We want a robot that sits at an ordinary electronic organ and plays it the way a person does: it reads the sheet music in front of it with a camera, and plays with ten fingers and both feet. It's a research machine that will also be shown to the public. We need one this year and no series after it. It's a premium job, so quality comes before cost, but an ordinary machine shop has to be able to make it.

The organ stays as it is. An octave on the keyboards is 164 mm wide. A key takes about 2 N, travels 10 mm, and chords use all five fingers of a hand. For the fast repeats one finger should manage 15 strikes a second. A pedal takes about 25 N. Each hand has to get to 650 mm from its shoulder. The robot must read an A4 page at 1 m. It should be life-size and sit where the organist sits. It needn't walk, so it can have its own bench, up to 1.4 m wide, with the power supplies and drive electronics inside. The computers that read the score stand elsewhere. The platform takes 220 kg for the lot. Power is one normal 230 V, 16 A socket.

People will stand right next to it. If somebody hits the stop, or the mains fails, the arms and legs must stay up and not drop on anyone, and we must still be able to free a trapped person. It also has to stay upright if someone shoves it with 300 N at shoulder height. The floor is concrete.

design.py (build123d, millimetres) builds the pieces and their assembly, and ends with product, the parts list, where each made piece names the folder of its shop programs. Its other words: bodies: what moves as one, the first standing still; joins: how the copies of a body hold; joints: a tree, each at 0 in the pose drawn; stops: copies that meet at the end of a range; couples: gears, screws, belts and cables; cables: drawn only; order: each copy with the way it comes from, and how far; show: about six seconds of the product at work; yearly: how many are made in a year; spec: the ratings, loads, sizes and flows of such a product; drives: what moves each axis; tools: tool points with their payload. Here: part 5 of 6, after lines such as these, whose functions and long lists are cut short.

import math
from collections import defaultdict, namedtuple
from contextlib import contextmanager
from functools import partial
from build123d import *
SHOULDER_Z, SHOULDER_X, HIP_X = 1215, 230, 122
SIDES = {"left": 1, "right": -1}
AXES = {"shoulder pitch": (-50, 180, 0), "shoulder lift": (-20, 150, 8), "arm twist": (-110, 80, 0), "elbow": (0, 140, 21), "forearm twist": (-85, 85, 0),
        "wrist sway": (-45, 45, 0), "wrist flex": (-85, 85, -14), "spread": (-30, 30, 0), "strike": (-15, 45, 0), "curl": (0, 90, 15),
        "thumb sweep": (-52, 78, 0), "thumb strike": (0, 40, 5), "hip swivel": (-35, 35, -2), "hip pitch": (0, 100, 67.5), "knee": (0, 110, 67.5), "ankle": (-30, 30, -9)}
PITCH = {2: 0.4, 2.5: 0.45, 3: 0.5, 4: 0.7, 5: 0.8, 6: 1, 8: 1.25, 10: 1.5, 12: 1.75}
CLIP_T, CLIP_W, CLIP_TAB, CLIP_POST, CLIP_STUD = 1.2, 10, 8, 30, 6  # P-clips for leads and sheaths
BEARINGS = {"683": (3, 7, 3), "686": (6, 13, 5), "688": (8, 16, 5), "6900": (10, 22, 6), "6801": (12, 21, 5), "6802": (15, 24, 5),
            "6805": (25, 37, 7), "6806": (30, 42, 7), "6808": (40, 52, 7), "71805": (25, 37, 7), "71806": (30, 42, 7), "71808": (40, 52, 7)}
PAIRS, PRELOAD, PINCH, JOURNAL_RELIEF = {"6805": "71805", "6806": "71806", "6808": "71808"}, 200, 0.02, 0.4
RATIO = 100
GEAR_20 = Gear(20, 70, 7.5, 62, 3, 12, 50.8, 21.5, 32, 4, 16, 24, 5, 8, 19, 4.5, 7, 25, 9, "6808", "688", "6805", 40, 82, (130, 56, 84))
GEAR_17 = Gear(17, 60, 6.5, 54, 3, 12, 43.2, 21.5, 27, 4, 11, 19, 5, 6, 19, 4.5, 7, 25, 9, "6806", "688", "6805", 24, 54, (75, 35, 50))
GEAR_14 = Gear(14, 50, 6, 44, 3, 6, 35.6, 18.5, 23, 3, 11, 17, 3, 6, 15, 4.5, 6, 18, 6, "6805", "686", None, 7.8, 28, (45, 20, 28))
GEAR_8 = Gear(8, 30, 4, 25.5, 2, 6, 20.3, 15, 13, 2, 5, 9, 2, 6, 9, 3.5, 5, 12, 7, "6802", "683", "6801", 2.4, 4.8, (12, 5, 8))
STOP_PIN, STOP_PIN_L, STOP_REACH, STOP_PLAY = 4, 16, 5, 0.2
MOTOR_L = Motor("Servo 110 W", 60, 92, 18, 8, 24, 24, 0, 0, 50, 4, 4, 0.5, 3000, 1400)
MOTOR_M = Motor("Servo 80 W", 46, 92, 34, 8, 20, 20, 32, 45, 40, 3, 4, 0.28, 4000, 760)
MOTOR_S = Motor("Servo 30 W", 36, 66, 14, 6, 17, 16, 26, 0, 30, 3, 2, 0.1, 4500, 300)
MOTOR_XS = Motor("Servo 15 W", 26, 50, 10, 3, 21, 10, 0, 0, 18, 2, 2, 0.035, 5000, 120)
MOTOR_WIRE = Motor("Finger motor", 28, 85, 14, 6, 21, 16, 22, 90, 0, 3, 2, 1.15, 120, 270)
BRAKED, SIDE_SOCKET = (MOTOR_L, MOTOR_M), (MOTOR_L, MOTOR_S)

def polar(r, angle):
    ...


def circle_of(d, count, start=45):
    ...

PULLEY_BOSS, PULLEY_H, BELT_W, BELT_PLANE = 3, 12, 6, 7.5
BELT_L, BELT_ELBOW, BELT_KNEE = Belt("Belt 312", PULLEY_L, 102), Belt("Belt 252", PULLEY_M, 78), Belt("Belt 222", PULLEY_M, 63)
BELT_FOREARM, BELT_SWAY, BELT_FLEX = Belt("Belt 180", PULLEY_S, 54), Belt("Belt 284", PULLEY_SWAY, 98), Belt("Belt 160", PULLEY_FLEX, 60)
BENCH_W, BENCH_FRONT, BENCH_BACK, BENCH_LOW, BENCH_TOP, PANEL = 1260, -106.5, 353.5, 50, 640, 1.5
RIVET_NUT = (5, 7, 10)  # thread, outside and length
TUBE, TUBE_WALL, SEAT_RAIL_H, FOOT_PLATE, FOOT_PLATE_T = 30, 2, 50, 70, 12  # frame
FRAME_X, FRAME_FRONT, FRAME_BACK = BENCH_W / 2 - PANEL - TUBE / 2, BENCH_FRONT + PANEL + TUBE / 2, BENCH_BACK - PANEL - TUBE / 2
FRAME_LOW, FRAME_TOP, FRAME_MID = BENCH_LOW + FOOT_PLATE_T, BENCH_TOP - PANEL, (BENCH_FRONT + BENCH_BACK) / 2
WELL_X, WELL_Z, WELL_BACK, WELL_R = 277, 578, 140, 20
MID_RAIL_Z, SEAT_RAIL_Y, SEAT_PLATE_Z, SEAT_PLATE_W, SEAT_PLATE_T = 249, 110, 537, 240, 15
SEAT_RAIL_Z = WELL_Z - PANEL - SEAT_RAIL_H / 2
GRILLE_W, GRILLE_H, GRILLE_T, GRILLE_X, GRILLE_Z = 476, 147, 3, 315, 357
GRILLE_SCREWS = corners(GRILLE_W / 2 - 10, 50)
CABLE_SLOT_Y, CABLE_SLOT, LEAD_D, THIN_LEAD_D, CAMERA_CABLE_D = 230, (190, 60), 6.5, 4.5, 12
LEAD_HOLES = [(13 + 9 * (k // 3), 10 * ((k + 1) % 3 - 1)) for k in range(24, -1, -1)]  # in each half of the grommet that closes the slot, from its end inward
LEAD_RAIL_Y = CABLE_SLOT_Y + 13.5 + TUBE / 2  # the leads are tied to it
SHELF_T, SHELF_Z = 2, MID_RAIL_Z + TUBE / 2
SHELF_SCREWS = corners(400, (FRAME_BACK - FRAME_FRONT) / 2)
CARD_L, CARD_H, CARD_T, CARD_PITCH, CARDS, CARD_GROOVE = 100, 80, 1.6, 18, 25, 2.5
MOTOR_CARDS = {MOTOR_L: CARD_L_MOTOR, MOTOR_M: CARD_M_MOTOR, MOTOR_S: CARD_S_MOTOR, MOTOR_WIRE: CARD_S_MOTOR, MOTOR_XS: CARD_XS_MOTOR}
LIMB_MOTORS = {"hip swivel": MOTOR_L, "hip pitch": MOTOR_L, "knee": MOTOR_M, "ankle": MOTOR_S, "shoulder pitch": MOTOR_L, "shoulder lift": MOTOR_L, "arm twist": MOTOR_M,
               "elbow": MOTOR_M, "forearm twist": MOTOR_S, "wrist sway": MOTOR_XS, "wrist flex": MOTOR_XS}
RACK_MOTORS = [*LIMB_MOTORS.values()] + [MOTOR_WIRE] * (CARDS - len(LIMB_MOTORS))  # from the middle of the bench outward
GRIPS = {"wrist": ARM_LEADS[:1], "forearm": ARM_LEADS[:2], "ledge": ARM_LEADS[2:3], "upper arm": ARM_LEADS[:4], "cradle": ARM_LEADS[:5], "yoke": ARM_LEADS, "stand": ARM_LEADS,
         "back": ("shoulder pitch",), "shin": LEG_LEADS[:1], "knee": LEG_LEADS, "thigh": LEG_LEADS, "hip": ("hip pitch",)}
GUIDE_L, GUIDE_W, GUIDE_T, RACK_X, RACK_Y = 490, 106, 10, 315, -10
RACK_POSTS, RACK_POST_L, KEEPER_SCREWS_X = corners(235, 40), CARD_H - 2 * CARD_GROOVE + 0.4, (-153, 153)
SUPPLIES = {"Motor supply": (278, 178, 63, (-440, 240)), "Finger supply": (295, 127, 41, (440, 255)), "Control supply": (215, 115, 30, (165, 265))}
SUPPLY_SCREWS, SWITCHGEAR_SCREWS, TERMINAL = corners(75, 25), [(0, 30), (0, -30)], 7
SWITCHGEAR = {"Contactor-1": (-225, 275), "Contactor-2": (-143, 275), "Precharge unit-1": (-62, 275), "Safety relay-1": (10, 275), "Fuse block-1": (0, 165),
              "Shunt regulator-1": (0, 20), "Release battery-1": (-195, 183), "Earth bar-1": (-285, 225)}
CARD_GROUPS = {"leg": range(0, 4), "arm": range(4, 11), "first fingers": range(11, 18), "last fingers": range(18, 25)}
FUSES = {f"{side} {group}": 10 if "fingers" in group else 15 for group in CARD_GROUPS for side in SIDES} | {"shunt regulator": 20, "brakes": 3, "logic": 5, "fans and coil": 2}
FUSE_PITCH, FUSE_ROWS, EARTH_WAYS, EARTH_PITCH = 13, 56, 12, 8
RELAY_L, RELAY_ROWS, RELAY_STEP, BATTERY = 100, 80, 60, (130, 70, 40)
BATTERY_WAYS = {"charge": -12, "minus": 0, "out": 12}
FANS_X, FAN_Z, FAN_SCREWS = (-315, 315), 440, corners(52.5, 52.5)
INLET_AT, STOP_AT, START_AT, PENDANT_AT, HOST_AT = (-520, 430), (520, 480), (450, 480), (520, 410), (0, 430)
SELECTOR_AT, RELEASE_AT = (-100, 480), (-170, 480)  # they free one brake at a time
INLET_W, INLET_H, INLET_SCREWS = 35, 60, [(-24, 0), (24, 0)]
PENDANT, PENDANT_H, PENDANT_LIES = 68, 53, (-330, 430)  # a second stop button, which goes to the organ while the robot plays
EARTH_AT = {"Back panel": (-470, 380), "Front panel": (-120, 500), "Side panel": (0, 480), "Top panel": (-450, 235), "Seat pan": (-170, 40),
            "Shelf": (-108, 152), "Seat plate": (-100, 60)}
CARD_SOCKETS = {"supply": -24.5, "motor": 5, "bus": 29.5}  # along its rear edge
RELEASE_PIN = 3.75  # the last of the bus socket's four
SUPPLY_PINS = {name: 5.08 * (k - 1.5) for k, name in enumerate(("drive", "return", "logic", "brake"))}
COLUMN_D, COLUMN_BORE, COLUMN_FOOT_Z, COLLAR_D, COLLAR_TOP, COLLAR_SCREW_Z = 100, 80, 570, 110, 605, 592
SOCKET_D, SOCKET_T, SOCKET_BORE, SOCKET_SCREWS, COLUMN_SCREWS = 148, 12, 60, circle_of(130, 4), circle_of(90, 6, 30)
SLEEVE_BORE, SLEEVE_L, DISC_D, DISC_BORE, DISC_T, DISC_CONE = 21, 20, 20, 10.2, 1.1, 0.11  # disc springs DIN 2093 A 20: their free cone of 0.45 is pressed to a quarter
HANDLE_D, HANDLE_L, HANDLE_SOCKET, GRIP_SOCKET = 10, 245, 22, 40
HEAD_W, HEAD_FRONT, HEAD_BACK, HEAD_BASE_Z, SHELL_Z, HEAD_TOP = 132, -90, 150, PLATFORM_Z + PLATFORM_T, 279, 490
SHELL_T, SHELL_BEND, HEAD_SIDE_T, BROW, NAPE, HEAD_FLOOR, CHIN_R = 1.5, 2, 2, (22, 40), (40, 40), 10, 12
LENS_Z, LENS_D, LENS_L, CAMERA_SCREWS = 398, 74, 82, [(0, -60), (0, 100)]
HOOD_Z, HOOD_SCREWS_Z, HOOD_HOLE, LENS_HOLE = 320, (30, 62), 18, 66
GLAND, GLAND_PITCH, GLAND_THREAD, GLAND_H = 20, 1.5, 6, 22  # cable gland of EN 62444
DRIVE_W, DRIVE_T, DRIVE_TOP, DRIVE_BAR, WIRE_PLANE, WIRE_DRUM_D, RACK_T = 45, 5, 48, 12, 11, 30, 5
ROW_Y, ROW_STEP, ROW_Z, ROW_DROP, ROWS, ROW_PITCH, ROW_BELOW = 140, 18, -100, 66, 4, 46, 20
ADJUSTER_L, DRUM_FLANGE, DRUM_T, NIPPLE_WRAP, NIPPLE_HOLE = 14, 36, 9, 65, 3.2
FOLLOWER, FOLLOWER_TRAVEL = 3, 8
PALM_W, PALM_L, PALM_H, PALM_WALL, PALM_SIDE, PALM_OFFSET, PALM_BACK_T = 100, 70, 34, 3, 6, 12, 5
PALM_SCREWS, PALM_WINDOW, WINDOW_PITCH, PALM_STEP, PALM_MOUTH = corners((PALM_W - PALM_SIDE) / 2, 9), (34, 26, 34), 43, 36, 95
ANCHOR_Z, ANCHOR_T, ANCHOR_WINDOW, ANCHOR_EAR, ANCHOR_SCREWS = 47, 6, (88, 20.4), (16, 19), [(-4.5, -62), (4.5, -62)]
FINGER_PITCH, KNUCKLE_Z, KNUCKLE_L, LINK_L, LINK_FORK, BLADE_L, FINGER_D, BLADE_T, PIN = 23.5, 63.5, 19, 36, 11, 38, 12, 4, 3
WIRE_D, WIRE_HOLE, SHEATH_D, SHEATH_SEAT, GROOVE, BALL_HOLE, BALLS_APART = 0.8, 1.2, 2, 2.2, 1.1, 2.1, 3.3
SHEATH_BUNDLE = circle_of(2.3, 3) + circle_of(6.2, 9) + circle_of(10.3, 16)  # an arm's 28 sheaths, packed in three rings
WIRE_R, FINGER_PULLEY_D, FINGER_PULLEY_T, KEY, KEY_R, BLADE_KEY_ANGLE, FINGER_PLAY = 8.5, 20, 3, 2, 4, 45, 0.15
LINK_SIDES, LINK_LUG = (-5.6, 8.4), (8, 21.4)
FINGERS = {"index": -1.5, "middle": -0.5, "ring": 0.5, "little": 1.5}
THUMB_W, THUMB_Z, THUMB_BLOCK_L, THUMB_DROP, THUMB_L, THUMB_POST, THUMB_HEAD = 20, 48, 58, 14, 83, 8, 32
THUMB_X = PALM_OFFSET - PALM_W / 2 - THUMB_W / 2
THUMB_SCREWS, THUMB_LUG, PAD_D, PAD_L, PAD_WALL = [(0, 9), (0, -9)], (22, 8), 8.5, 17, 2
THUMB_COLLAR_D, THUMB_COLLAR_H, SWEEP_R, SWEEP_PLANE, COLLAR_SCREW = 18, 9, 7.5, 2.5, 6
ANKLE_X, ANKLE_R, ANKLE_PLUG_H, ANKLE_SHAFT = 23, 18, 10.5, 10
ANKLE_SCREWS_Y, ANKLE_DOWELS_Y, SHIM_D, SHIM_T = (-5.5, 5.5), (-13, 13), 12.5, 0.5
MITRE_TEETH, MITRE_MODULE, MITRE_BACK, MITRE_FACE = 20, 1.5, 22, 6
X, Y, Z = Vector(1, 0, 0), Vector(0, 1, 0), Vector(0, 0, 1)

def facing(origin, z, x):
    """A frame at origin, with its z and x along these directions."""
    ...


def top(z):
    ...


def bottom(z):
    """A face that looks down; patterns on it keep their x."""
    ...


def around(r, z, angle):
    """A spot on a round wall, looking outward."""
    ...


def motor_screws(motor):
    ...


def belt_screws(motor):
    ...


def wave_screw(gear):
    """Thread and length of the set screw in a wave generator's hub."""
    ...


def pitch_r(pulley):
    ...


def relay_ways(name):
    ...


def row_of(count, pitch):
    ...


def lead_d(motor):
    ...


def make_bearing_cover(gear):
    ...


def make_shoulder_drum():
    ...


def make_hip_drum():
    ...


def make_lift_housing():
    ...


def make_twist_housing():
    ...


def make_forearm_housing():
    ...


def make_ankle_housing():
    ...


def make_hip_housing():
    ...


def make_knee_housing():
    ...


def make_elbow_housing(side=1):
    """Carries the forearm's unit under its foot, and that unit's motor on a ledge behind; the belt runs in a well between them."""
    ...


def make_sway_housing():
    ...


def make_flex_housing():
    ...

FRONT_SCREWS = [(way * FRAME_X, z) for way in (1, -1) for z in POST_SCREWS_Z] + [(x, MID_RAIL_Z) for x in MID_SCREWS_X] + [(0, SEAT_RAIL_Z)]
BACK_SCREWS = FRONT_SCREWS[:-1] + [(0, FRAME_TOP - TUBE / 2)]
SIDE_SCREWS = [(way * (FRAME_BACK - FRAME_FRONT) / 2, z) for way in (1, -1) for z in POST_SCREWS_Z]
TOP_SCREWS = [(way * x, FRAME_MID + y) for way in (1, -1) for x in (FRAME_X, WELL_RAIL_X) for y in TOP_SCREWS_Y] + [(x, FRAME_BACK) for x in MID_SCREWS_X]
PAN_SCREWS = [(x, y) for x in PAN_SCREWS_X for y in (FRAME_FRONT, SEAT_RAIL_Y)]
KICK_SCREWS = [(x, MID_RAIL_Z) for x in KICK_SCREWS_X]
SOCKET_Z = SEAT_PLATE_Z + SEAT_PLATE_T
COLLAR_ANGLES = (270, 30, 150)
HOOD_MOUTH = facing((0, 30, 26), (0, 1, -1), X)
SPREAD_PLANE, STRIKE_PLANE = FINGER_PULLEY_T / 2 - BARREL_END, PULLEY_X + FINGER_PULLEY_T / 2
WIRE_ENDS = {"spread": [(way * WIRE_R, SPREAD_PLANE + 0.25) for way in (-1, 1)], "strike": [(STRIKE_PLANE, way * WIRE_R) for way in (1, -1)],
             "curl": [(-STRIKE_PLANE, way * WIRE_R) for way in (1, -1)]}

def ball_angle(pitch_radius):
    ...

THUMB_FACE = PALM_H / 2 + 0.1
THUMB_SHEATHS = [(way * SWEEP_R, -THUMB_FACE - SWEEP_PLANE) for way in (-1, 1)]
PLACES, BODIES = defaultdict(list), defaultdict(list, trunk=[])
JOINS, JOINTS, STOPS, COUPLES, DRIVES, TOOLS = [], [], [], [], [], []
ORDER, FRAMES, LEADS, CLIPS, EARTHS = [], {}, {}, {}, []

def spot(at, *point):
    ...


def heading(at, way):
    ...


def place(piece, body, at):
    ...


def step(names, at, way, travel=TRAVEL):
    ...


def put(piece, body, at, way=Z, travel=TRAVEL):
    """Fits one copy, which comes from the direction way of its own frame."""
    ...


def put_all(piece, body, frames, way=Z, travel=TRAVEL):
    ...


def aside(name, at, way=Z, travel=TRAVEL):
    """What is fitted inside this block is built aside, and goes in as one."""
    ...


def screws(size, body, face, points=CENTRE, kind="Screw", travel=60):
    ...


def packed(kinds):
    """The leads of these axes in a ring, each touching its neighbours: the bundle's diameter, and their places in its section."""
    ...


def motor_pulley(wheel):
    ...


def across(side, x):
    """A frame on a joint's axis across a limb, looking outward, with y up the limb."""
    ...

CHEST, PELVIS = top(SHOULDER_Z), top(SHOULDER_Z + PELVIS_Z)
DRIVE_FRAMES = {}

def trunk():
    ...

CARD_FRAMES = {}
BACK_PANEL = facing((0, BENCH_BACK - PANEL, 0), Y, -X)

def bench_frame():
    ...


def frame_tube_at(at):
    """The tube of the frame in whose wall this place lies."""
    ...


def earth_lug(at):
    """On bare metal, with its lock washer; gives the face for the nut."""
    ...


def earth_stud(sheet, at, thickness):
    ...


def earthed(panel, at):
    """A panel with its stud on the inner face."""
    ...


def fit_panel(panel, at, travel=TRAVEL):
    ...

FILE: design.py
def electronics():
    under, deck = bottom(SHELF_Z), top(SHELF_Z + SHELF_T)
    earth_stud(put("Shelf", "trunk", top(SHELF_Z)), deck * Pos(*EARTH_AT["Shelf"]), SHELF_T)
    for way in (1, -1):
        rack = deck * Pos(way * RACK_X, RACK_Y)
        high = 2 * GUIDE_T + RACK_POST_L
        put("Card guide", "trunk", rack)
        put_all("Rack post", "trunk", [rack * Pos(*point, GUIDE_T) for point in RACK_POSTS])
        screws("M4x20", "trunk", rack * bottom(-SHELF_T), RACK_POSTS)
        put("Card guide", "trunk", rack * top(high) * Rot(0, 180, 0), -Z)
        screws("M4x20", "trunk", rack * top(high), RACK_POSTS)
        cards = [rack * facing((CARD_PITCH * (k - CARDS // 2) - CARD_T / 2, (GUIDE_W - CARD_L) / 2 - 0.2, GUIDE_T - CARD_GROOVE + CARD_H / 2), X, Y) for k in range(CARDS)]
        CARD_FRAMES[way] = cards
        step([place(MOTOR_CARDS[motor].name, "trunk", at) for motor, at in zip(RACK_MOTORS, cards[::way])], cards[0], X, 120)
        keeper = rack * facing((0, GUIDE_W / 2, high - GUIDE_T / 2), Y, X)
        put("Card keeper", "trunk", keeper)
        screws("M3x10", "trunk", keeper * top(2), [(x, 0) for x in KEEPER_SCREWS_X])
    for name, (*_, point) in SUPPLIES.items():
        put(name, "trunk", deck * Pos(*point))
        screws("M4x6", "trunk", Pos(*point) * under, SUPPLY_SCREWS)
    for copy, point in SWITCHGEAR.items():
        put(copy.rpartition("-")[0], "trunk", deck * Pos(*point))
        screws("M4x8", "trunk", Pos(*point) * under, SWITCHGEAR_SCREWS)


def panel_screws(face, points, thickness=PANEL):
    """Screws, and their rivet nuts, which are set as soon as the frame is painted."""
    # The nuts are drawn as plain sleeves, without the bulge that holds them behind the wall
    nuts = put_all("Rivet nut", "trunk", [face * Pos(*point, -thickness - RIVET_NUT[2]) for point in points], travel=20)
    ORDER.insert(2, ORDER.pop())
    JOINS.extend([nut, frame_tube_at(face * Pos(*point, -thickness - 1)), "crimp"] for nut, point in zip(nuts, points))
    screws("M5x8", "trunk", face, points, "Button screw")

def bench():
    with aside("bench frame", Pos()):
        bench_frame()
    put("Kick panel", "trunk", facing((0, FRAME_FRONT + TUBE / 2 + PANEL, 0), -Y, X), -Z)
    panel_screws(facing((0, FRAME_FRONT + TUBE / 2 + PANEL, 0), Y, -X), [(-x, z) for x, z in KICK_SCREWS])
    screws("M4x8", "trunk", earth_lug(Pos(*EARTH_AT["Seat plate"]) * bottom(SEAT_PLATE_Z)))
    with aside("electronics", Pos()):
        electronics()
    ORDER[-1] = {"put": ORDER[-1]["put"], "path": [[0, 0, 8], [0, 600, 0]]}  # lifted over the back rail
    for way in (1, -1):
        panel_screws(Pos(0, FRAME_MID, SHELF_Z + SHELF_T), [(x, y) for x, y in SHELF_SCREWS if way * y > 0], SHELF_T)
        ORDER[-1] = {"put": ORDER[-1]["put"], "path": [[0, 0, 30], [0, 150 * way, 0]]}
    with aside("column", Pos()):
        put("Column socket", "trunk", top(SOCKET_Z))
        put("Column", "trunk", top(COLUMN_FOOT_Z))
        screws("M5x20", "trunk", bottom(SOCKET_Z + 5.2), COLUMN_SCREWS)
    screws("M10x25", "trunk", top(SOCKET_Z + SOCKET_T), SOCKET_SCREWS)
    fit_panel("Seat pan", top(WELL_Z - PANEL), 400)
    panel_screws(top(WELL_Z), PAN_SCREWS)
    for angle in COLLAR_ANGLES:
        screws("M8x14", "trunk", around(COLLAR_D / 2, COLLAR_SCREW_Z, angle))
    front = facing((0, BENCH_FRONT + PANEL, 0), -Y, X)
    fit_panel("Front panel", front)
    panel_screws(front * top(PANEL), FRONT_SCREWS)
    for way in (1, -1):
        put("Grille", "trunk", front * Pos(way * GRILLE_X, GRILLE_Z, PANEL))
        screws("4.2x9.5", "trunk", front * Pos(way * GRILLE_X, GRILLE_Z, PANEL + GRILLE_T), GRILLE_SCREWS, "Tapping screw")
        side = Pos(0, FRAME_MID) * across(way, BENCH_W / 2 - PANEL)
        fit_panel("Side panel", side)
        panel_screws(side * top(PANEL), SIDE_SCREWS)
    fit_panel("Top panel", top(FRAME_TOP))
    panel_screws(top(BENCH_TOP), TOP_SCREWS)
    JOINS.append([put("Slot grommet", "trunk", Pos(0, CABLE_SLOT_Y, FRAME_TOP)), "Top panel-1", "snap"])
    with aside("back panel", BACK_PANEL):
        earthed("Back panel", BACK_PANEL)
        for x in FANS_X:
            fan = BACK_PANEL * Pos(x, FAN_Z) * Rot(180, 0, 0)
            step([place("Fan frame", "trunk", fan), place("Fan rotor", "trunk", fan)], fan, Z)
            screws("4.8x13", "trunk", BACK_PANEL * Pos(x, FAN_Z, PANEL), FAN_SCREWS, "Tapping screw")
        put("Mains inlet", "trunk", BACK_PANEL * Pos(*INLET_AT, PANEL))
        screws("3.5x9.5", "trunk", BACK_PANEL * Pos(*INLET_AT, PANEL + 3), INLET_SCREWS, "Tapping screw")
        for name, point in (("Stop", STOP_AT), ("Start", START_AT), ("Selector", SELECTOR_AT), ("Release", RELEASE_AT)):
            button = BACK_PANEL * Pos(*point, PANEL)
            step([place(f"{name} body", "trunk", button), place(f"{name} head", "trunk", button)], button, Z)
        put("Host socket", "trunk", BACK_PANEL * Pos(*HOST_AT, PANEL))
        put("Pendant socket", "trunk", BACK_PANEL * Pos(*PENDANT_AT, PANEL))
        put_all("Panel nut", "trunk", [BACK_PANEL * Pos(*point) * bottom(0) for point in (STOP_AT, START_AT, HOST_AT, PENDANT_AT, SELECTOR_AT, RELEASE_AT)])
    panel_screws(BACK_PANEL * top(PANEL), BACK_SCREWS)
    pendant = Pos(*PENDANT_LIES)
    step([place("Pendant box", "trunk", pendant), place("Pendant head", "trunk", pendant * top(PENDANT_H - 11))], pendant, Z)


bench()
trunk()


# ================================================================ Cables
CABLES = []
WORLD, PALE, LEAD = Pos(), "#cfc8b8 plastic", "black rubber"


def stop(body, at, point, way=None):
    """A place on a cable's way, in the frame at; without a direction the cable runs smoothly through it."""
    return body, Vector(spot(at, *point)), Vector(heading(at, Vector(way).normalized())) if way else None


def on(body, point, way=None):
    return stop(body, FRAMES[body], point, way)


def smoothed(stops):
    """Gives a direction to each stop that has none."""
    points = [point for _, point, _ in stops]
    sides = zip(points[:1] + points, points[1:] + points[-1:])
    return [(body, point, way or ((point - before).normalized() + (after - point).normalized()).normalized()) if before != point != after
            else (body, point, way or (after - before).normalized()) for (body, point, way), (before, after) in zip(stops, sides)]


def cable(d, finish, stops):
    CABLES.append({"d": d, "finish": finish, "through": [[body, [round(v, 2) for v in point], [round(v, 3) for v in way]] for body, point, way in smoothed(stops)]})


def sections(side, stops, u):
    """A frame at each stop of a bundle's middle: its body, place and direction, and the two axes across it, which follow the bundle without twisting."""
    frames, stops = [], smoothed(stops)
    for (body, point, way), (_, _, last) in zip(stops, stops[:1] + stops):
        u = (u - (last + way) * u.dot(way) / (1 + last.dot(way))).normalized()
        frames.append((body, point, way, u, SIDES[side] * way.cross(u)))
    return frames


def beside(frame, a, b):
    body, point, way, u, v = frame
    return body, point + u * a + v * b, way


def clipped(side, name, way):
    """Straight through a clip, about in this direction of its link."""
    body, at = CLIPS[side, name]
    along = math.copysign(1, Vector(heading(FRAMES.get(body, WORLD), way)).dot(Vector(heading(at, Y))))
    return [stop(body, at, (0, along * y, 0), along * Y) for y in (-CLIP_W / 2, CLIP_W / 2)]


def on_side(side, link, x, y, z, way=None):
    """In the frame of a limb's link, or of the chest, with x counted outward."""
    s = SIDES[side]
    point, way = (s * x, y, z), way and (s * way[0], way[1], way[2])
    return stop("trunk", CHEST, point, way) if link == "chest" else on(f"{side} {link}", point, way)


# ---- Finger wires: each runs in a sheath from its adjuster over the shoulder to the palm
SHOULDER_ARCH = {"left": [(205, 45, 158), (288, 32, 130)], "right": [(180, 45, 134), (272, 32, 84)]}


def sheath_bundle(side):
    """From behind the neck over the shoulder, through the clip on the upper arm, and in a wide loop behind the elbow, which elbow and wrist draw in as they bend.
    From clip to palm a sheath is 750 to 800 long; with all four axes at their worst ends it needs 725."""
    at, (crest, bend) = partial(on_side, side), SHOULDER_ARCH[side]
    return sections(side, [at("chest", 24, 150, 60, (0, -0.4, 1)), at("chest", 72, 105, 108), at("chest", *crest, (1, -0.2, 0)), at("chest", *bend), at("cradle", 78, 46, 6), at("cradle", 52, 58, -62),
                           *clipped(side, "sheaths", -Z), at("upper arm", 24, 114, -274), at("upper arm", 20, 194, -420), at("upper arm", 14, 198, -458)], X)


def sheath_to_wrist(side, joint, way, bundle, u, v, wrist_side):
    """From the adjuster to the side of the wrist; u and v place it in the bundle."""
    s, at = SIDES[side], DRIVE_FRAMES[joint]
    x = way * WIRE_DRUM_D / 2
    stops = [stop("trunk", at, (x, DRIVE_TOP + 4, WIRE_PLANE), Y), stop("trunk", at, (x, DRIVE_TOP + ADJUSTER_L + 2, WIRE_PLANE), Y)]
    start = stops[-1][1] - Z * SHOULDER_Z
    if "thumb" in joint:  # up the front and over the shoulder's drum; it joins the others at the crest
        stops += [stop("trunk", CHEST, (start.X, start.Y - 12, start.Z + 40), Z)] * (start.Z < -200)
        stops += [stop("trunk", CHEST, (s * (122 + 1.5 * u), v - 72, 10)), stop("trunk", CHEST, (s * (104 + u), v - 15, 78)), stop("trunk", CHEST, (s * 128, 42 + v, 118 + u))]
        bundle = bundle[2:]
    else:
        stops += [stop("trunk", CHEST, (start.X, start.Y, ROW_Z + 64), Z)] * (start.Z < ROW_Z)
    return stops + [beside(frame, u, v) for frame in bundle] + [on(f"{side} forearm", (wrist_side * 70 + s * 1.6 * u, 50 + 1.6 * v, -192)),
                                                                on(f"{side} forearm", (wrist_side * 72 + s * 1.3 * u, 1.3 * v + 24, -206))]


def sheath_ties(side, bundle):
    """Cable ties, with their tails left on, keep the sheaths together over the shoulder and round the loop."""
    r = math.hypot(*SHEATH_BUNDLE[-1]) + SHEATH_D / 2 + 0.8
    for body, point, way, u, v in bundle:
        if all((point - at.position).length > CLIP_W for _, at in CLIPS.values()):
            ring = [(body, point + (u * a + v * b) * r + way * k / 3, v * a - u * b) for k, (a, b) in enumerate(polar(1, angle) for angle in range(-90, 271, 60))]
            cable(1.6, PALE if side == "right" else "black plastic", ring + [(body, point + u * 22 - v * r + way * 2, None)])


def round_hub(body, at, centre, ahead, aside_of, r, *angles):
    """A wire that meets a hub going ahead, on the side aside_of, at these angles round it from there."""
    turns = [polar(1, angle) for angle in angles]
    return [stop(body, at, Vector(centre) + (aside_of * c + ahead * s) * r, ahead * c - aside_of * s) for c, s in turns]


def finger_wires(side):
    """Two wires for each axis, from drum to ball. The one at way = 1 is the one that its joint winds on as it turns forward."""
    s, hand, palm_at = SIDES[side], f"{side} hand", FRAMES[f"{side} palm"]
    middle = sheath_bundle(side)
    places = iter(SHEATH_BUNDLE)

    def wire(joint, way, wrist_side, sheath_end, bare_end, over_hand=(52, -40, -22)):
        (u, v), (x, y, z) = next(places), over_hand
        sheath = sheath_to_wrist(side, joint, way, middle, u, v, wrist_side) + [on(hand, (wrist_side * x + s * u, y + v, z))] + sheath_end
        on_drum = round_hub(f"{joint} motor", DRIVE_FRAMES[joint], (0, 0, WIRE_PLANE), Y, way * X, WIRE_DRUM_D / 2, -NIPPLE_WRAP, 0)
        cable(SHEATH_D, PALE, sheath)
        cable(WIRE_D, "steel", on_drum + sheath + bare_end)

    def to_ball(before, body, at, centre, aside_of, r=WIRE_R, wrap=90):
        """Down onto a pulley, and round it as far as the ball."""
        wrap -= ball_angle(r)
        return round_hub(before, at, centre, -Z, aside_of, r, 0) + round_hub(body, at, centre, -Z, aside_of, r, wrap / 2, wrap)

    for name, k in FINGERS.items():
        root, window = s * k * FINGER_PITCH, math.copysign(WINDOW_PITCH / 2, s * k)
        knuckle, link, tip = (f"{side} {name} {part}" for part in ("knuckle", "link", "tip"))
        for kind, ends in WIRE_ENDS.items():
            for x, y in ends:
                way = -round(math.copysign(1, s * x if kind == "spread" else y))
                sheath = [stop(hand, palm_at, (window + 0.55 * (root + x - window), -PALM_H / 2, -29 + 0.4 * y), (0, 1, -0.9))]
                if kind == "spread":
                    sheath += [stop(hand, palm_at, (root + x, y, -z), -Z) for z in (ANCHOR_Z - 1, ANCHOR_Z + ANCHOR_T / 2)]
                    bare = to_ball(hand, knuckle, FRAMES[knuckle], (0, SPREAD_PLANE, 0), -way * s * X)
                elif kind == "strike":
                    sheath += [stop(hand, palm_at, (root + x, y, -ANCHOR_Z), -Z), on(knuckle, (x, y, FINGER_D / 2), -Z), on(knuckle, (x, y, 0), -Z)]
                    bare = to_ball(knuckle, link, FRAMES[link], (STRIKE_PLANE, 0, 0), -way * Y)
                else:  # these sheaths bow out round the striking joint
                    sheath += [stop(hand, palm_at, (root + x, y, -ANCHOR_Z), -Z), *[on(knuckle, (x, y, z), -Z) for z in (FINGER_D / 2, -FINGER_D / 2)],
                               on(knuckle, (0, y - 2.5 * way, -KNUCKLE_L)), *[on(link, (STRIKE_PLANE, y, z), -Z) for z in ((LINK_LUG[0] - LINK_L) / 2, -LINK_L / 2)]]
                    bare = to_ball(link, tip, FRAMES[link], (STRIKE_PLANE, 0, -LINK_L), -way * Y, wrap=90 - way * (BLADE_KEY_ANGLE - AXES["curl"][2]))
                wire(f"{side} {name} {kind}", way, window / abs(window), sheath, bare)
    thumb_at, post, tip = palm_at * Pos(s * (THUMB_X - PALM_OFFSET), 0), f"{side} thumb post", f"{side} thumb tip"
    for x, y in THUMB_SHEATHS:
        way, pivot = round(math.copysign(1, s * x)), THUMB_FACE + THUMB_DROP
        lug = [stop(hand, thumb_at, (x, y, -z), -Z) for z in (THUMB_LUG[0] - 4, THUMB_LUG[0] + THUMB_LUG[1] / 2)]
        wire(f"{side} thumb sweep", way, -s, lug, to_ball(hand, post, FRAMES[post], (0, y, 0), way * s * X, SWEEP_R), (56, -30, 8))
        head = [on(post, (STRIKE_PLANE, pivot - way * WIRE_R, THUMB_HEAD / 2 + z), -Z) for z in (4, -3)]
        bare = to_ball(post, tip, FRAMES[post], (STRIKE_PLANE, pivot, 0), -way * Y, wrap=90 - way * (BLADE_KEY_ANGLE - AXES["thumb strike"][2]))
        wire(f"{side} thumb strike", way, -s, head, bare, (70, 16, 16))
    sheath_ties(side, middle)


# ---- Motor leads: power, encoder and brake in one sheath, from each motor's socket to its card
# Leads and bus wires end in keyed plugs; they are drawn up to the mouths of the sockets, without the plugs
def harness(side, loops):
    """loops: the clips along a limb, each with the direction through it and the loop that follows it. Gives each lead's stops from the clip where it joins."""
    stops, leads, ways = [], [], defaultdict(list)
    for name, (way, loop) in loops.items():
        stops += clipped(side, name, way) + loop
        leads += [GRIPS[name]] * (2 + len(loop))
    for frame, kinds in zip(sections(side, stops, Vector(heading(CLIPS[side, next(iter(loops))][1], X))), leads):
        for kind, place_in_it in zip(kinds, packed(kinds)[1]):
            ways[kind].append(beside(frame, *place_in_it))
    return ways


def lead_ways(side):
    """Each limb motor's lead, from before its socket to above the bench. The leads follow their limb, and each joint has a loop that is longer than its whole range asks.
    Loop and need, from clip to clip: wrist 215 and 177, forearm to upper arm 412 and 346, arm twist 263 and 216, lift 184 and 133, pitch 425 and 301, knee 241 and 192, hip 470 and 387."""
    s, at = SIDES[side], partial(on_side, side)
    along = harness(side, {
        "forearm": (-Z, [at("forearm", -24, 68, -200), at("elbow link", -88, 112, -204), at("upper arm", -90, 62, -362)]),
        "upper arm": (Z, [at("upper arm", -52, 58, -204), at("upper arm", -26, 146, -178), at("cradle", -24, 124, -124)]),
        "cradle": (Z, [at("cradle", -24, 74, -36), at("yoke", 32, 84, 6), at("yoke", 20, 94, 36)]),
        "yoke": (-s * X, [at("chest", 150, 86, 4), at("chest", 168, 30, -146), at("chest", 162, 76, -218)]),
        "stand": (Z, [at("chest", 170, 146, -82), at("chest", 186, 200, -118), at("chest", 134, 238, -336)])}) | harness(side, {
        "knee": (s * X, [at("thigh", 44, 36, -296), at("thigh", 54, 36, -200)]),
        "thigh": (Z, [at("hip", 76, 22, -74), at("chest", 226, 116, -576), at("chest", 192, 235, -524), at("chest", 130, 238, -514)])})
    own = {"shoulder pitch": [at("chest", 132, 154, -8), at("chest", 144, 170, -44), at("chest", 154, 146, -138), *clipped(side, "back", -Z), at("chest", 166, 210, -332)],
           "shoulder lift": [at("yoke", -52, 42, 118), at("yoke", -16, 88, 104), at("yoke", 2, 98, 62)],
           "arm twist": [at("cradle", 24, 6, 22), at("cradle", 50, 18, 2), at("cradle", 60, 36, -40), at("cradle", 36, 54, -96), at("cradle", -16, 68, -118)],
           "elbow": [at("upper arm", -60, -8, -218), at("upper arm", -62, -10, -266), at("upper arm", -61, 26, -274)],
           "forearm twist": [at("elbow link", -28, 98, 20), *clipped(side, "ledge", -Z), at("elbow link", -68, 64, -106), at("upper arm", -84, 40, -322)],
           "wrist sway": [at("forearm", -3, 35, -134)],
           "wrist flex": [*clipped(side, "wrist", -Y), at("wrist", -41 * s, -24, 7), at("forearm", -60 * s, 10, -183), at("forearm", -58 * s, 47, -132)],
           "hip swivel": [at("chest", 114, 166, -447)],
           "hip pitch": [at("hip", -20, 82, 64), at("hip", 36, 58, 54), *clipped(side, "hip", Y), at("hip", 62, 170, 34), at("chest", 150, 272, -486), at("chest", 94, 246, -512)],
           "knee": [at("thigh", -65, 42, -341), at("thigh", -46, 59, -333), at("thigh", -7, 39, -312)],
           "ankle": [at("shin", -7, 53, -70), at("shin", -40, 54, -56), *clipped(side, "shin", -Y), at("shin", -54, -30, -18), at("thigh", -60, -12, -372), at("thigh", -56, 26, -340), at("thigh", -34, 40, -322)]}
    return {kind: stops + along.get(kind, []) for kind, stops in own.items()}


def card_socket(at, name, along=0):
    return stop("trunk", at, (CARD_L / 2, CARD_SOCKETS[name] + along, CARD_T + 3), -X)


def motor_leads(side):
    s, ways = SIDES[side], lead_ways(side)
    joints = [f"{side} {kind}" for kind in LIMB_MOTORS] + [joint for joint in DRIVE_FRAMES if joint.startswith(side)]
    for joint, motor, (hole_x, hole_y), card in zip(joints, RACK_MOTORS, LEAD_HOLES, CARD_FRAMES[s][::s]):
        (body, mouth), kind = LEADS[joint], joint.split(" ", 1)[1]
        angled = joint in DRIVE_FRAMES or kind in ("shoulder lift", "arm twist", "elbow", "knee")  # of its plug
        stops = [stop(body, mouth, (0, 0, lead_d(motor) / 2 + 1))] if angled else [stop(body, mouth, (0, 0, -2), Z)]
        slot = (s * hole_x, CABLE_SLOT_Y + hole_y)
        if joint in DRIVE_FRAMES:  # down beside the spine, and through the pelvis plate
            x, y, z = stops[0][1] - PELVIS.position
            if "thumb" in joint:
                stops += [stop("trunk", PELVIS, (s * 128, 12, 0.5 * z + 32)), stop("trunk", PELVIS, (s * 84, 70, 0.1 * z + 26))]
            elif z > ROW_DROP:
                stops += [stop("trunk", PELVIS, (0.8 * x, y + 2, 62))]
            stops += [stop("trunk", PELVIS, (0.5 * x, max(y + 3, 106), 16)), stop("trunk", PELVIS, (0.45 * x, 160 - 0.1 * z, -14), (0, 0.5, -1))]
        else:
            stops += ways[kind]
        socket = card_socket(card, "motor")
        cable(lead_d(motor), LEAD, stops + [stop("trunk", WORLD, (*slot, BENCH_TOP + 12), -Z), stop("trunk", WORLD, (*slot, SEAT_RAIL_Z - TUBE), -Z),
                                            stop("trunk", WORLD, (socket[1].X, 120, socket[1].Z + 50)), socket])


def supply_terminal(name, k):
    length, _, _, (x, y) = SUPPLIES[name]
    return stop("trunk", WORLD, (x + length / 2 - 9, y + 9.5 * k, SHELF_Z + SHELF_T + 19), Z)


def terminal_of(name, x, y, z, number=1):
    return stop("trunk", Pos(*SWITCHGEAR[f"{name}-{number}"], SHELF_Z + SHELF_T), (x, y, z), Z)


def relay_terminals(name, number=1):
    """Both terminals of each of its circuits: in the front row, and in the back one."""
    return {way: [terminal_of(name, x, y, RELAY_STEP - 3, number) for y in row_of(2, RELAY_ROWS)] for way, x in relay_ways(name).items()}


def fuse_terminal(name, end):
    return terminal_of("Fuse block", row_of(len(FUSES), FUSE_PITCH)[list(FUSES).index(name)], end * FUSE_ROWS / 2, 17)


def lead_tie(s):
    """Crosswise round the lead rail and the leads of one side."""
    y, z, half = LEAD_RAIL_Y, SEAT_RAIL_Z, TUBE / 2 + 2
    loop = [(s * 44, CABLE_SLOT_Y - 14, z), (s * 80, CABLE_SLOT_Y - 13, z + 10), (s * 89, CABLE_SLOT_Y + 2, z + 14), (s * 82, y - 10, z + half), (s * 68, y + 14, z + half), (s * 44, y + half, z), (s * 20, y + 14, z - half),
            (s * 8, y - 10, z - half), (s * 7, CABLE_SLOT_Y - 10, z - 12), (s * 44, CABLE_SLOT_Y - 14, z)]
    cable(2, "black plastic", [stop("trunk", WORLD, point) for point in loop])


def clear_of(terminal):
    """Where a wire bends away from its terminal: those on the shelf rise over all the switchgear."""
    _, point, way = terminal
    return point + way * (SHELF_Z + 125 - point.Z if way.Z > 0.99 else 45)


def core(d, colour, start, terminal):
    """A single wire between two terminals; it leaves each along its direction, and a long run is tied straight and level."""
    body, end, way = terminal
    first, last = clear_of(start), clear_of(terminal)
    near, far = (Vector(point.X, point.Y, max(first.Z, last.Z)) for point in (first, last))
    run = (far - near).normalized()
    ties = [(body, near + run * 120, run), (body, far - run * 120, run)] * ((far - near).length > 400)
    cable(d, f"{colour} plastic", [start, (body, first, None), *ties, (body, last, None), (body, end, -way)])


def rack_bus(d, colour, start, cards, name, along):
    """A wire from a terminal to the first of these cards, and links from each card's plug to the next."""
    taps = [card_socket(card, name, along)[1] for card in cards]
    if abs(taps[-1].X - start[1].X) < abs(taps[0].X - start[1].X):
        taps.reverse()
    way = (taps[-1] - taps[0]).normalized()
    plugs = [("trunk", tap + Y * d / 2, way) for tap in taps]
    cable(d, f"{colour} plastic", [start, ("trunk", clear_of(start), None), ("trunk", taps[0] - way * 25 + Y * 55 + Z * 50, None), ("trunk", taps[0] - way * 25 + Y * 22, None), plugs[0]])
    for link in zip(plugs, plugs[1:]):
        cable(d, f"{colour} plastic", link)


def pendant_lead():
    """Four cores, about two and a half metres long; what isn't needed lies coiled on the floor."""
    (x, y), d, r = PENDANT_LIES, 7, 90
    coil = [stop("trunk", Pos(x - 180, y + r), (*polar(r, angle), d / 2 + d * (990 - angle) / 360), (*polar(1, angle + 90), 0)) for angle in range(-180, 991, 90)]
    socket = BACK_PANEL * Pos(*PENDANT_AT, PANEL)
    cable(d, "yellow plastic", [stop("trunk", socket, (0, 0, 3), Z), stop("trunk", socket, (10, -70, 110), -Y), stop("trunk", WORLD, (x - 240, y + 2 * r, 120)), *coil,
                                stop("trunk", WORLD, (x - PENDANT / 2 - 22, y, 16), X), stop("trunk", WORLD, (x - PENDANT / 2 - 2, y, 16), X)])


def bench_wiring():
    def behind(point, x, y, depth):
        return stop("trunk", BACK_PANEL, (point[0] + x, point[1] + y, PANEL - depth), -Z)

    for name in SUPPLIES:
        for k, colour in enumerate(("brown", "blue")):
            core(2.8, colour, behind(INLET_AT, 8 * (k - 1), -11, 30), supply_terminal(name, 4 - k))
    earths = [stop("trunk", lug, (0, 16, 2.2), (0, 1, 0.5)) for lug in EARTHS] + [supply_terminal(name, 2) for name in SUPPLIES] + [behind(INLET_AT, 8, -11, 30)]
    for y, end in zip(row_of(EARTH_WAYS, EARTH_PITCH), earths):
        core(2.8, "green", terminal_of("Earth bar", 0, y, 13), end)
    rails = {"limbs": ("Motor supply", "red"), "fingers": ("Finger supply", "orange")}
    first, second, precharge, safety = relay_terminals("Contactor"), relay_terminals("Contactor", 2), relay_terminals("Precharge unit"), relay_terminals("Safety relay")
    control, zero = fuse_terminal("fans and coil", -1), supply_terminal("Control supply", 0)
    for pole, (supply, colour) in rails.items():  # through both contactors; the precharge unit lies across the second
        core(6, colour, supply_terminal(supply, -4), first[pole][0])
        core(6, colour, first[pole][1], second[pole][1])
        for row in (0, 1):
            core(4, colour, second[pole][row], precharge[pole][row])
        core(4, "black", supply_terminal(supply, 1), supply_terminal("Control supply", 1))
    core(4, "red", second["limbs"][0], fuse_terminal("shunt regulator", 1))
    core(4, "red", fuse_terminal("shunt regulator", -1), terminal_of("Shunt regulator", -41, -6, 17))
    core(4, "black", supply_terminal("Motor supply", 1), terminal_of("Shunt regulator", -41, 6, 17))
    for k, fuse in enumerate(("brakes", "logic", "fans and coil")):
        core(2.8, "violet", supply_terminal("Control supply", k - 4), fuse_terminal(fuse, 1))
    core(2, "violet", fuse_terminal("brakes", -1), first["brakes"][0])
    core(2, "violet", first["brakes"][1], second["brakes"][1])
    # Each of the safety relay's two loops runs through a contact of both stop buttons; its start loop through the start button and three mirror contacts
    links = [(safety["start"][1], behind(START_AT, 5, 0, 45)), (behind(START_AT, -5, 0, 45), first["mirror"][1]), (first["mirror"][0], second["mirror"][0]),
             (second["mirror"][1], precharge["mirror"][1]), (precharge["mirror"][0], safety["start"][0])]
    for loop, y in (("first loop", 4), ("second loop", -4)):
        links += [(safety[loop][1], behind(STOP_AT, 5, y, 45)), (behind(STOP_AT, -5, y, 45), behind(PENDANT_AT, 4, y, 22)), (behind(PENDANT_AT, -4, y, 22), safety[loop][0])]
    # One output pulls in the first contactor; the other the precharge unit, and through its ready contact the second contactor
    links += [(safety["first output"][1], first["coil"][1]), (safety["second output"][1], precharge["coil"][1]), (precharge["coil"][1], precharge["ready"][1]),
              (precharge["ready"][0], second["coil"][1])]
    for start, end in links:
        core(2, "yellow", start, end)
    for way in ("supply", "first output", "second output"):
        core(2, "violet", control, safety[way][0])
    for end in (safety["supply"][1], first["coil"][0], second["coil"][0], precharge["coil"][0]):
        core(2, "black", end, zero)
    # The battery reaches one card's release input through the release button and the selector
    battery = {way: terminal_of("Release battery", BATTERY[0] / 2 - 9, y, BATTERY[2] - 3) for way, y in BATTERY_WAYS.items()}
    core(2, "violet", fuse_terminal("brakes", -1), battery["charge"])
    core(2, "black", battery["minus"], zero)
    core(2, "white", battery["out"], behind(RELEASE_AT, 5, 0, 45))
    core(2, "white", behind(RELEASE_AT, -5, 0, 45), behind(SELECTOR_AT, 0, 0, 45))
    braked = [card for s in SIDES.values() for card, motor in zip(CARD_FRAMES[s][::s], RACK_MOTORS) if motor in BRAKED]
    for card, lug in zip(braked, circle_of(15, len(braked), 100)):
        core(1.4, "white", behind(SELECTOR_AT, *lug, 45), ("trunk", card_socket(card, "bus", RELEASE_PIN)[1], Y))
    pendant_lead()
    for x in FANS_X:
        for way, colour, start in ((-1, "violet", control), (1, "black", supply_terminal("Control supply", -1))):
            core(1.6, colour, start, behind((x, FAN_Z), 3 * way, -59, PANEL + 25))
    for side, s in SIDES.items():
        cards = CARD_FRAMES[s][::s]
        for group, numbers in CARD_GROUPS.items():
            pole, fuse, own = "fingers" if "fingers" in group else "limbs", f"{side} {group}", [cards[k] for k in numbers]
            supply, colour = rails[pole]
            core(4, colour, second[pole][0], fuse_terminal(fuse, 1))
            rack_bus(4, colour, fuse_terminal(fuse, -1), own, "supply", SUPPLY_PINS["drive"])
            rack_bus(4, "black", supply_terminal(supply, -(s > 0)), own, "supply", SUPPLY_PINS["return"])
        rack_bus(2, "violet", fuse_terminal("logic", -1), cards, "supply", SUPPLY_PINS["logic"])
        rack_bus(2, "white", second["brakes"][0], cards[:CARD_GROUPS["arm"].stop], "supply", SUPPLY_PINS["brake"])
        rack_bus(4, "grey", behind(HOST_AT, 5 * s, -3, 22), cards, "bus", -1.25)
        lead_tie(s)
    mouth = CHEST * Pos(0, HEAD_BACK, HOOD_Z) * HOOD_MOUTH
    body, host, way = behind(HOST_AT, 0, 3, 22)
    cable(CAMERA_CABLE_D, LEAD, [stop("trunk", CHEST, (0, 115, HOOD_Z + 46), Y), stop("trunk", CHEST, (0, HEAD_BACK + 4, HOOD_Z + 45), (0, 1, -0.3)), stop("trunk", mouth, (0, 0, -GLAND_THREAD), Z),
                     stop("trunk", mouth, (0, 0, GLAND_H), Z), stop("trunk", CHEST, (26, 275, 170)), stop("trunk", CHEST, (26, 280, -250)), stop("trunk", WORLD, (0, CABLE_SLOT_Y, BENCH_TOP + 20), -Z),
                     stop("trunk", WORLD, (0, CABLE_SLOT_Y, 520), -Z), (body, host, -way)])


for limb_side in SIDES:
    finger_wires(limb_side)
    motor_leads(limb_side)
bench_wiring()


# ================================================================ Pieces
ALUMINIUM, SHEET_ALUMINIUM, MILD_STEEL, SHEET_STEEL, SHAFT_STEEL, LAMINATE = "aluminium 6061-T6", "aluminium 5052-H32", "mild steel S235", "steel DC01", "steel C45", "phenolic laminate"
BLACK, WHITE = "#17191a anodised aluminium", "#ddd6bc paint"
MADE = {
    (ALUMINIUM, BLACK): ["Shoulder drum", "Hip drum", "Lift housing", "Twist housing", "Forearm housing", "Ankle housing", "Hip housing", "Knee housing", "Left elbow housing",
        "Right elbow housing", "Sway housing", "Flex housing", "Bearing cover 20", "Bearing cover 17", "Bearing cover 14", "Bearing cover 8", "Motor cover 17", "Motor cover 14",
        "Pelvis plate", "Spine", "Gusset", "Chest floor", "Chest roof", "Chest plate", "Breast cover", "Neck bracket", "Head platform", "Head base", "Belly rack", "Drive bar",
        "Drive stand", "Yoke base", "Yoke front", "Yoke back", "Trunnion", "Shoulder guard", "Cradle drive cheek", "Cradle idle cheek", "Cradle base", "Fork base",
        "Left elbow motor cheek", "Right elbow motor cheek", "Elbow drive cheek", "Forearm tube", "Wrist disc", "Wrist back plate", "Hand idle angle", "Hand drive angle",
        "Palm back", "Hip motor plate", "Thigh idle cheek", "Thigh drive cheek", "Thigh cap", "Knee motor cheek", "Knee drive cheek", "Shin cup", "Calf", "Shin tube", "Ankle plug",
        "Ankle cheek", "Foot side", "Instep", "Sole plate", "Finger pulley"],
    (ALUMINIUM, "aluminium"): ["Neck collar", "Neck eye", "Head post", "Rack post", "Drive bracket", "Wire drum", "Guard ring", "Guard plug", "Thumb collar", "Thigh ring",
        "Cable hood", "Thumb post", "Tube anchor"],
    (SHAFT_STEEL, "bright steel"): ["Drum output shaft", "Lift output shaft", "Hip output shaft", "Twist output shaft", "Hinge output shaft", "Forearm output shaft",
        "Ankle output shaft", "Sway output shaft", "Flex output shaft", "Input shaft 8", "Input shaft 6", "Input shaft 3", "Ankle rod", "Ankle shaft", "Ankle hub", "Tilt handle",
        "Bearing spacer 20", "Bearing spacer 17", "Bearing spacer 14"],
    ("brass C360", "brass"): ["Neck sleeve"],
    (MILD_STEEL, "steel"): ["Retainer 20", "Retainer 17", "Retainer 14", "Cup washer 20", "Cup washer 17", "Cup washer 14", "Cup washer 8"],
    (MILD_STEEL, "grey paint"): ["Corner post", "Side rail", "Back rail", "Shelf rail", "Seat rail", "Lead rail", "Well rail", "Top rail", "Stub post", "Front foot plate", "Back foot plate", "Seat plate"],
    (MILD_STEEL, "black paint"): ["Column"],
    (MILD_STEEL, WHITE): ["Column socket"],
    (SHEET_STEEL, WHITE): ["Front panel", "Back panel", "Side panel", "Top panel", "Seat pan", "Shelf"],
    (SHEET_STEEL, "black paint"): ["Kick panel"],
    (SHEET_ALUMINIUM, WHITE): ["Head shell", "Head side"],
    (SHEET_ALUMINIUM, "aluminium"): ["Grille", "Card keeper"],
    (SHEET_ALUMINIUM, "black paint"): ["Thigh cone"],
    (LAMINATE, "black plastic"): ["Palm box", "Knuckle", "Finger link", "Finger blade", "Thumb blade", "Thumb block"],
    ("acetal (POM)", "black plastic"): ["Card guide"],
    ("rubber", "black rubber"): ["Sole"],
    ("FR4", "green"): ["Axis card", "Medium axis card", "Small axis card", "Wrist axis card"],
}
PIECES = {name: {"folder": name.lower().replace(" ", "_"), "material": material, "finish": finish} for (material, finish), names in MADE.items() for name in names}


def thread(male, d, start, end, pitch=None):
    return {"male": male, "d": d, "pitch": pitch or PITCH[d], "from": [round(v, 3) for v in start], "to": [round(v, 3) for v in end]}


def bought(name, sold_as, material, finish, grams, threads=None):
    PIECES[name] = {"bought": sold_as, "material": material, "finish": finish, "grams": grams} | ({"threads": threads} if threads else {})


STANDARDS = {"Screw": ("ISO4762", "black steel"), "Button screw": ("ISO7380", "black steel"), "Set screw": ("ISO4026", "black steel"), "Tapping screw": ("TAPPING", "zinc steel")}

for name in PLACES:
    kind, _, size = name.rpartition(" ")
    if kind in STANDARDS:
        PIECES[name] = {"bought": f"{STANDARDS[kind][0]} {size}", "finish": STANDARDS[kind][1]}
    elif kind == "Knurled pin":
        bought(name, f"hinge pin {size}, ground, with one end knurled", "stainless steel 303", "steel", round(0.055 * int(size[2:]), 1))
    elif kind == "Spring pin":
        bought(name, f"slotted spring pin ISO 8752 {size}, heavy duty, 6.32 kN", "spring steel", "black steel", round(0.033 * int(size[2:]), 2))
    elif kind == "Dowel":
        PIECES[name] = {"bought": f"ISO2338 {size}", "finish": "bright steel"}
    elif kind == "P-clip":
        bought(name, f"P-clip for a bundle of {size} mm, {CLIP_W} wide, for an M4 screw", "PA6", "black plastic", round(0.3 + 0.05 * int(size), 1))
bought("Stop pin", f"hardened dowel pin ISO 8734 {STOP_PIN} x {STOP_PIN_L}", "bearing steel", "bright steel", 1.6)
bought("Clip post", f"hexagon standoff M4 x {CLIP_POST}, male and female", "brass", "nickel", 10, [thread(True, 4, (0, 0, 0), (0, 0, -CLIP_STUD)), thread(False, 4, (0, 0, CLIP_POST), (0, 0, CLIP_POST - 10))])
bought("Disc spring", f"disc spring {DISC_D} x {DISC_BORE} x {DISC_T}, 1.55 high when free, pressed to {DISC_T + DISC_CONE:.2f} by 1520 N", "spring steel 51CrV4", "black steel", 2)
for number, (bore, outside, width) in BEARINGS.items():
    sold_as = f"sealed angular contact ball bearing {number}, 25 degrees, matched for {PRELOAD} N of preload" if number in PAIRS.values() else f"deep-groove ball bearing {number}-2RS C3"
    for ring, share in (("Inner", 0.35), ("Outer", 0.65)):
        bought(f"{ring} ring {number}", f"{sold_as}, {bore} x {outside} x {width}", "bearing steel", "steel", round(share * 0.0044 * (outside**2 - bore**2) * width, 1))
for gear in (GEAR_20, GEAR_17, GEAR_14, GEAR_8):
    sold_as, hub = f"strain wave reducer set, size {gear.size} with inward hub, {RATIO} to 1, {gear.rated} N m", -gear.hub_h / 2
    bought(f"Gear ring {gear.size}", sold_as, "cast iron", "grey steel", gear.grams[0])
    bought(f"Gear cup {gear.size}", sold_as, "alloy steel", "bright steel", gear.grams[1])
    bought(f"Wave generator {gear.size}", sold_as, "bearing steel", "bright steel", gear.grams[2],
           [thread(False, wave_screw(gear)[0], (BEARINGS[gear.input_bearing][0] / 2, 0, hub), (gear.hub / 2, 0, hub))])
ENCODER = "with battery-free multi-turn absolute encoder, 5 V, RS-485"  # so no axis has to seek its zero
for motor, sold_as in ((MOTOR_L, f"DC servomotor 48 V 110 W, 0.5 N m, {ENCODER}, and 48 V power-off brake of 0.9 N m"),
                       (MOTOR_M, f"DC servomotor 48 V 80 W, 0.28 N m, {ENCODER}, and 48 V power-off brake of 0.4 N m"),
                       (MOTOR_S, f"DC servomotor 48 V 30 W, 0.1 N m, {ENCODER}"), (MOTOR_XS, f"DC servomotor 48 V 15 W, 0.035 N m, {ENCODER}"),
                       (MOTOR_WIRE, f"coreless planetary gear motor 28 mm, 24 V, 1 A, 50 to 1, {MOTOR_WIRE.rpm} rpm, {MOTOR_WIRE.torque} N m, {ENCODER}")):
    bought(f"{motor.name} case", sold_as, "steel", "grey steel" if motor is MOTOR_M else "black paint", round((0.72 if motor is MOTOR_WIRE else 0.65) * motor.grams),
           [thread(False, motor.m, (x, y, 0), (x, y, -2.5 * motor.m)) for x, y in motor_screws(motor) + belt_screws(motor)])
    bought(f"{motor.name} rotor", sold_as, "steel", "steel", round(0.28 * motor.grams))
    if motor is not MOTOR_WIRE:
        bought(f"{motor.name} encoder", sold_as, "PA6", "black plastic", round(0.07 * motor.grams))
for belt in (BELT_L, BELT_ELBOW, BELT_KNEE, BELT_FOREARM, BELT_SWAY, BELT_FLEX):
    wheel = belt.pulley
    for name, flanges in ((wheel.name, "with"), (motor_pulley(wheel), "without")):
        bought(name, f"timing pulley {flanges} flanges, {wheel.pitch} mm pitch, {wheel.teeth} teeth, {BELT_W} mm belt, bore {wheel.bore}", "aluminium 6061", "aluminium",
               round((0.016 if flanges == "with" else 0.014) * wheel.flange**2),
               [thread(False, wheel.set_screw[0], (wheel.bore / 2, 0, BELT_PLANE), (pitch_r(wheel) - 0.6 * wheel.pitch, 0, BELT_PLANE))])
    bought(belt.name, f"timing belt, {wheel.pitch} mm pitch, {BELT_W} wide, endless, {2 * belt.span + wheel.teeth * wheel.pitch} long", "rubber", "black rubber", 4)
    PIECES[belt.name]["flexible"] = True
bought("Mitre gear", f"mitre bevel gear, module {MITRE_MODULE}, {MITRE_TEETH} teeth, carburised, bore {ANKLE_SHAFT}, with a hole for a cross pin", "case-hardening steel 16MnCr5", "steel", 35)
bought("Adjuster", f"Bowden barrel adjuster M5 with locking patch and slack take-up spring, {FOLLOWER} N on its seat, 2 N after {FOLLOWER_TRAVEL} mm of travel", "brass", "nickel", 5, [thread(True, 5, (0, 0, 0), (0, 0, -8))])
bought("Shim pack", f"laminated shim ring {ANKLE_SHAFT} x {SHIM_D} x {SHIM_T}, in leaves of 0.05", "stainless steel 304", "steel", 0.2)
bought("Finger pad", "rubber end cap for 4 mm square bar", "rubber", "black rubber", 1)
bought("Cable gland", f"cable gland M{GLAND} x {GLAND_PITCH} for cables of 8 to 13", "brass", "nickel", 30, [thread(True, GLAND, (0, 0, 0), (0, 0, -GLAND_THREAD), GLAND_PITCH)])
bought("Thumb screw", "knurled thumb screw DIN 464 M5 x 20", "steel", "black steel", 17, [thread(True, 5, (0, 0, 0), (0, 0, -20))])
bought("Neck screw", "button head screw M4 x 6", "brass", "brass", 1, [thread(True, 4, (0, 0, 0), (0, 0, -6))])
bought("Handle grip", f"tapered handle, bore {HANDLE_D}", "bakelite", "black plastic", 18)
bought("Levelling foot", "levelling foot M12, base 60, 500 kg", "steel", "zinc steel", 260, [thread(True, 12, (0, 0, 40), (0, 0, 75))])
bought("Anchor foot", "levelling foot M12, swivel base 60 with a lug for an M10 floor anchor, 500 kg", "steel", "zinc steel", 350, [thread(True, 12, (0, 0, 40), (0, 0, 75))])
PIECES["Foot nut"] = {"bought": "ISO4035 M12", "finish": "zinc steel"}
for name, rating, grams in (("Motor supply", "48 V 2400 W, 50 A", 3300), ("Finger supply", "24 V 1000 W, 40 A", 1950), ("Control supply", "48 V 350 W, 7.3 A", 760)):
    bought(name, f"enclosed power supply {rating}, with terminal cover", "aluminium", "aluminium", grams, [thread(False, 4, (x, y, 0), (x, y, 5)) for x, y in SUPPLY_SCREWS])
SWITCHGEAR_THREADS = [thread(False, 4, (x, y, 0), (x, y, 8)) for x, y in SWITCHGEAR_SCREWS]
bought("Contactor", "contactor, 3 poles of 63 A at 48 V DC and 1 NC mirror contact, coil 48 V with suppressor", "PA6", "grey plastic", 900, SWITCHGEAR_THREADS)
bought("Safety relay", "two-channel emergency stop relay, 48 V, category 4 PL e, with cross-short detection, monitored start and feedback loop", "PA6", "yellow plastic", 300, SWITCHGEAR_THREADS)
bought("Precharge unit", "precharge relay for two DC rails, 22 ohm 50 W each, force-guided with 1 NC, ready contact at 2 V, coil 48 V", "PA6", "grey plastic", 350, SWITCHGEAR_THREADS)
bought("Release battery", "backup battery module 48 V 0.6 Ah, NiMH, with its charger and a fuse of 1 A", "ABS V0", "black plastic", 650, SWITCHGEAR_THREADS)
bought("Fuse block", f"blade fuse block, 58 V, with fuses of {', '.join(map(str, FUSES.values()))} A", "PA6", "black plastic", 220, SWITCHGEAR_THREADS)
bought("Shunt regulator", "shunt regulator for servo drives, clamps at 52 V, 50 W, 1000 W peak", "aluminium", "black paint", 450, SWITCHGEAR_THREADS)
bought("Earth bar", f"earth bar, {EARTH_WAYS} ways", "brass", "brass", 150, SWITCHGEAR_THREADS)
for name, grams in (("Fan frame", 100), ("Fan rotor", 70)):
    bought(name, "axial fan 120 x 120 x 25, 48 V 4 W, 135 m3/h", "PBT-GF30", "black plastic", grams)
bought("Mains inlet", "C20 mains inlet module 250 V with two-pole switch and 16 A circuit breaker", "PA6", "black plastic", 60)
BUTTON_THREAD = [thread(True, 22, (0, 0, -0.5), (0, 0, -13), 1.5)]
for name, sold_as, colour, grams in (("Stop", "emergency stop switch for a 22 mm hole, latching, 2 NC, 48 V 2 A", "red", 14), ("Start", "push button for a 22 mm hole, 1 NO, 48 V 2 A", "green", 2),
                                     ("Release", "push button for a 22 mm hole, with spring return, 1 NO, 48 V 2 A", "blue", 2),
                                     ("Selector", "rotary switch for a 22 mm hole, 1 pole, 14 ways and off, 48 V 1 A", "black", 6)):
    bought(f"{name} body", sold_as, "PA6", "black plastic", 40, BUTTON_THREAD)
    bought(f"{name} head", sold_as, "PA6", f"{colour} plastic", grams)
for name, colour, grams in (("Pendant box", "yellow", 150), ("Pendant head", "red", 14)):
    bought(name, "emergency stop switch in its box, latching, 2 NC, 48 V 2 A", "PC", f"{colour} plastic", grams)
bought("Host socket", "circular panel socket, 19 poles, M22", "brass", "nickel", 35, BUTTON_THREAD)
bought("Pendant socket", "circular panel socket, 4 poles, M22", "brass", "nickel", 30, BUTTON_THREAD)
bought("Earth terminal", "crimp ring lug M4 for 1.5 mm2", "copper", "tin", 1)
bought("Lock washer", "spring lock washer M4, DIN 127 B", "spring steel", "zinc steel", 0.2)
bought("Rivet nut", "flush small-head blind rivet nut M5, steel", "steel", "zinc steel", 1.5, [thread(False, RIVET_NUT[0], (0, 0, RIVET_NUT[2]), (0, 0, 0))])
PIECES["Earth stud"] = {"bought": "STUD M4x10", "finish": "zinc steel"}
PIECES["Earth nut"] = {"bought": "ISO4032 M4", "finish": "zinc steel"}
bought("Panel nut", "panel nut M22 x 1.5", "PA6", "grey plastic", 4, [thread(False, 22, (0, 0, 0), (0, 0, 6), 1.5)])
bought("Slot grommet", "split cable entry grommet, oval 190 x 60, for 51 leads", "rubber", "black rubber", 65)
bought("Camera", "CCD camera, 2000 x 3000 points on a sensor of 15.6 x 23.4 mm, 24 V 12 W", "aluminium", "black paint", 2800,
       [thread(False, 6, (x, y, HEAD_BASE_Z + HEAD_FLOOR), (x, y, HEAD_BASE_Z + HEAD_FLOOR + 12)) for x, y in CAMERA_SCREWS]
       + [thread(False, 42, (0, HEAD_FRONT + SHELL_T + 1, LENS_Z), (0, HEAD_FRONT + SHELL_T + 10, LENS_Z), 1)])
bought("Lens barrel", "camera lens 55 mm f/2.8, M42", "aluminium", "black paint", 420, [thread(True, 42, (0, 0, -2.5), (0, 0, -8.5), 1)])
bought("Lens glass", "camera lens 55 mm f/2.8, M42", "glass", "clear", 120)
PIECES["Dome nut"] = {"bought": "DIN1587 M10", "finish": "chrome"}


def both(**moves):
    return {f"{side} {name.replace('_', ' ')}": angle for side in SIDES for name, angle in moves.items()}


def keys(side, *down):
    """Strikes with these fingers and lifts the others."""
    return {f"{side} {name} strike": 22 if name in down else 0 for name in (*FINGERS, "thumb")}


SHOW = [
    {"move": both(shoulder_pitch=18, shoulder_lift=6, elbow=62, wrist_flex=10, hip_pitch=10, knee=4, index_curl=30, middle_curl=30, ring_curl=30, little_curl=30), "seconds": 1.5},
    {"move": keys("left", "little", "middle", "thumb") | keys("right", "index") | {"left ankle": -15, "left hip pitch": 6}, "seconds": 0.5},
    {"move": keys("right", "middle") | {"right ankle": 15, "right thumb sweep": -35}, "seconds": 0.4},
    {"move": keys("left") | keys("right", "ring") | both(arm_twist=22, wrist_sway=-18, shoulder_lift=14, forearm_twist=8) | {"left ankle": 10, "left hip pitch": 12, "left hip swivel": 18, "left knee": -10}, "seconds": 1},
    {"move": keys("left", "index", "little") | keys("right", "thumb", "middle", "little") | both(index_spread=-15, little_spread=20, ring_spread=8, thumb_sweep=40) | {"left ankle": -18, "left hip pitch": 7}, "seconds": 0.6},
    {"move": keys("left") | keys("right") | both(shoulder_pitch=32, elbow=76, wrist_flex=22, arm_twist=-8, wrist_sway=8, forearm_twist=0) | {"right ankle": -15}, "seconds": 1},
    {"move": keys("left", "index", "ring", "thumb") | keys("right", "index", "ring", "thumb"), "seconds": 0.5},
]
SHOW.append({"move": {joint: 0 for part in SHOW for joint in part["move"]}, "seconds": 1.5})


def copies(name, piece):
    return [at * piece for at in PLACES[name]]


if __name__ == "__main__":
    assembly = Compound(children=[
        *copies("Shoulder drum", make_shoulder_drum()),  # Shoulder drum
        *copies("Hip drum", make_hip_drum()),  # Hip drum
        *copies("Lift housing", make_lift_housing()),  # Lift housing
        *copies("Twist housing", make_twist_housing()),  # Twist housing
        *copies("Forearm housing", make_forearm_housing()),  # Forearm housing
        *copies("Ankle housing", make_ankle_housing()),  # Ankle housing
        *copies("Hip housing", make_hip_housing()),  # Hip housing
        *copies("Knee housing", make_knee_housing()),  # Knee housing
        *copies("Left elbow housing", make_elbow_housing(1)),  # Left elbow housing
        *copies("Right elbow housing", make_elbow_housing(-1)),  # Right elbow housing
        *copies("Sway housing", make_sway_housing()),  # Sway housing
        *copies("Flex housing", make_flex_housing()),  # Flex housing
        *copies("Bearing cover 20", make_bearing_cover(GEAR_20)),  # Bearing cover 20
        *copies("Bearing cover 17", make_bearing_cover(GEAR_17)),  # Bearing cover 17
        *copies("Bearing cover 14", make_bearing_cover(GEAR_14)),  # Bearing cover 14
        *copies("Bearing cover 8", make_bearing_cover(GEAR_8)),  # Bearing cover 8
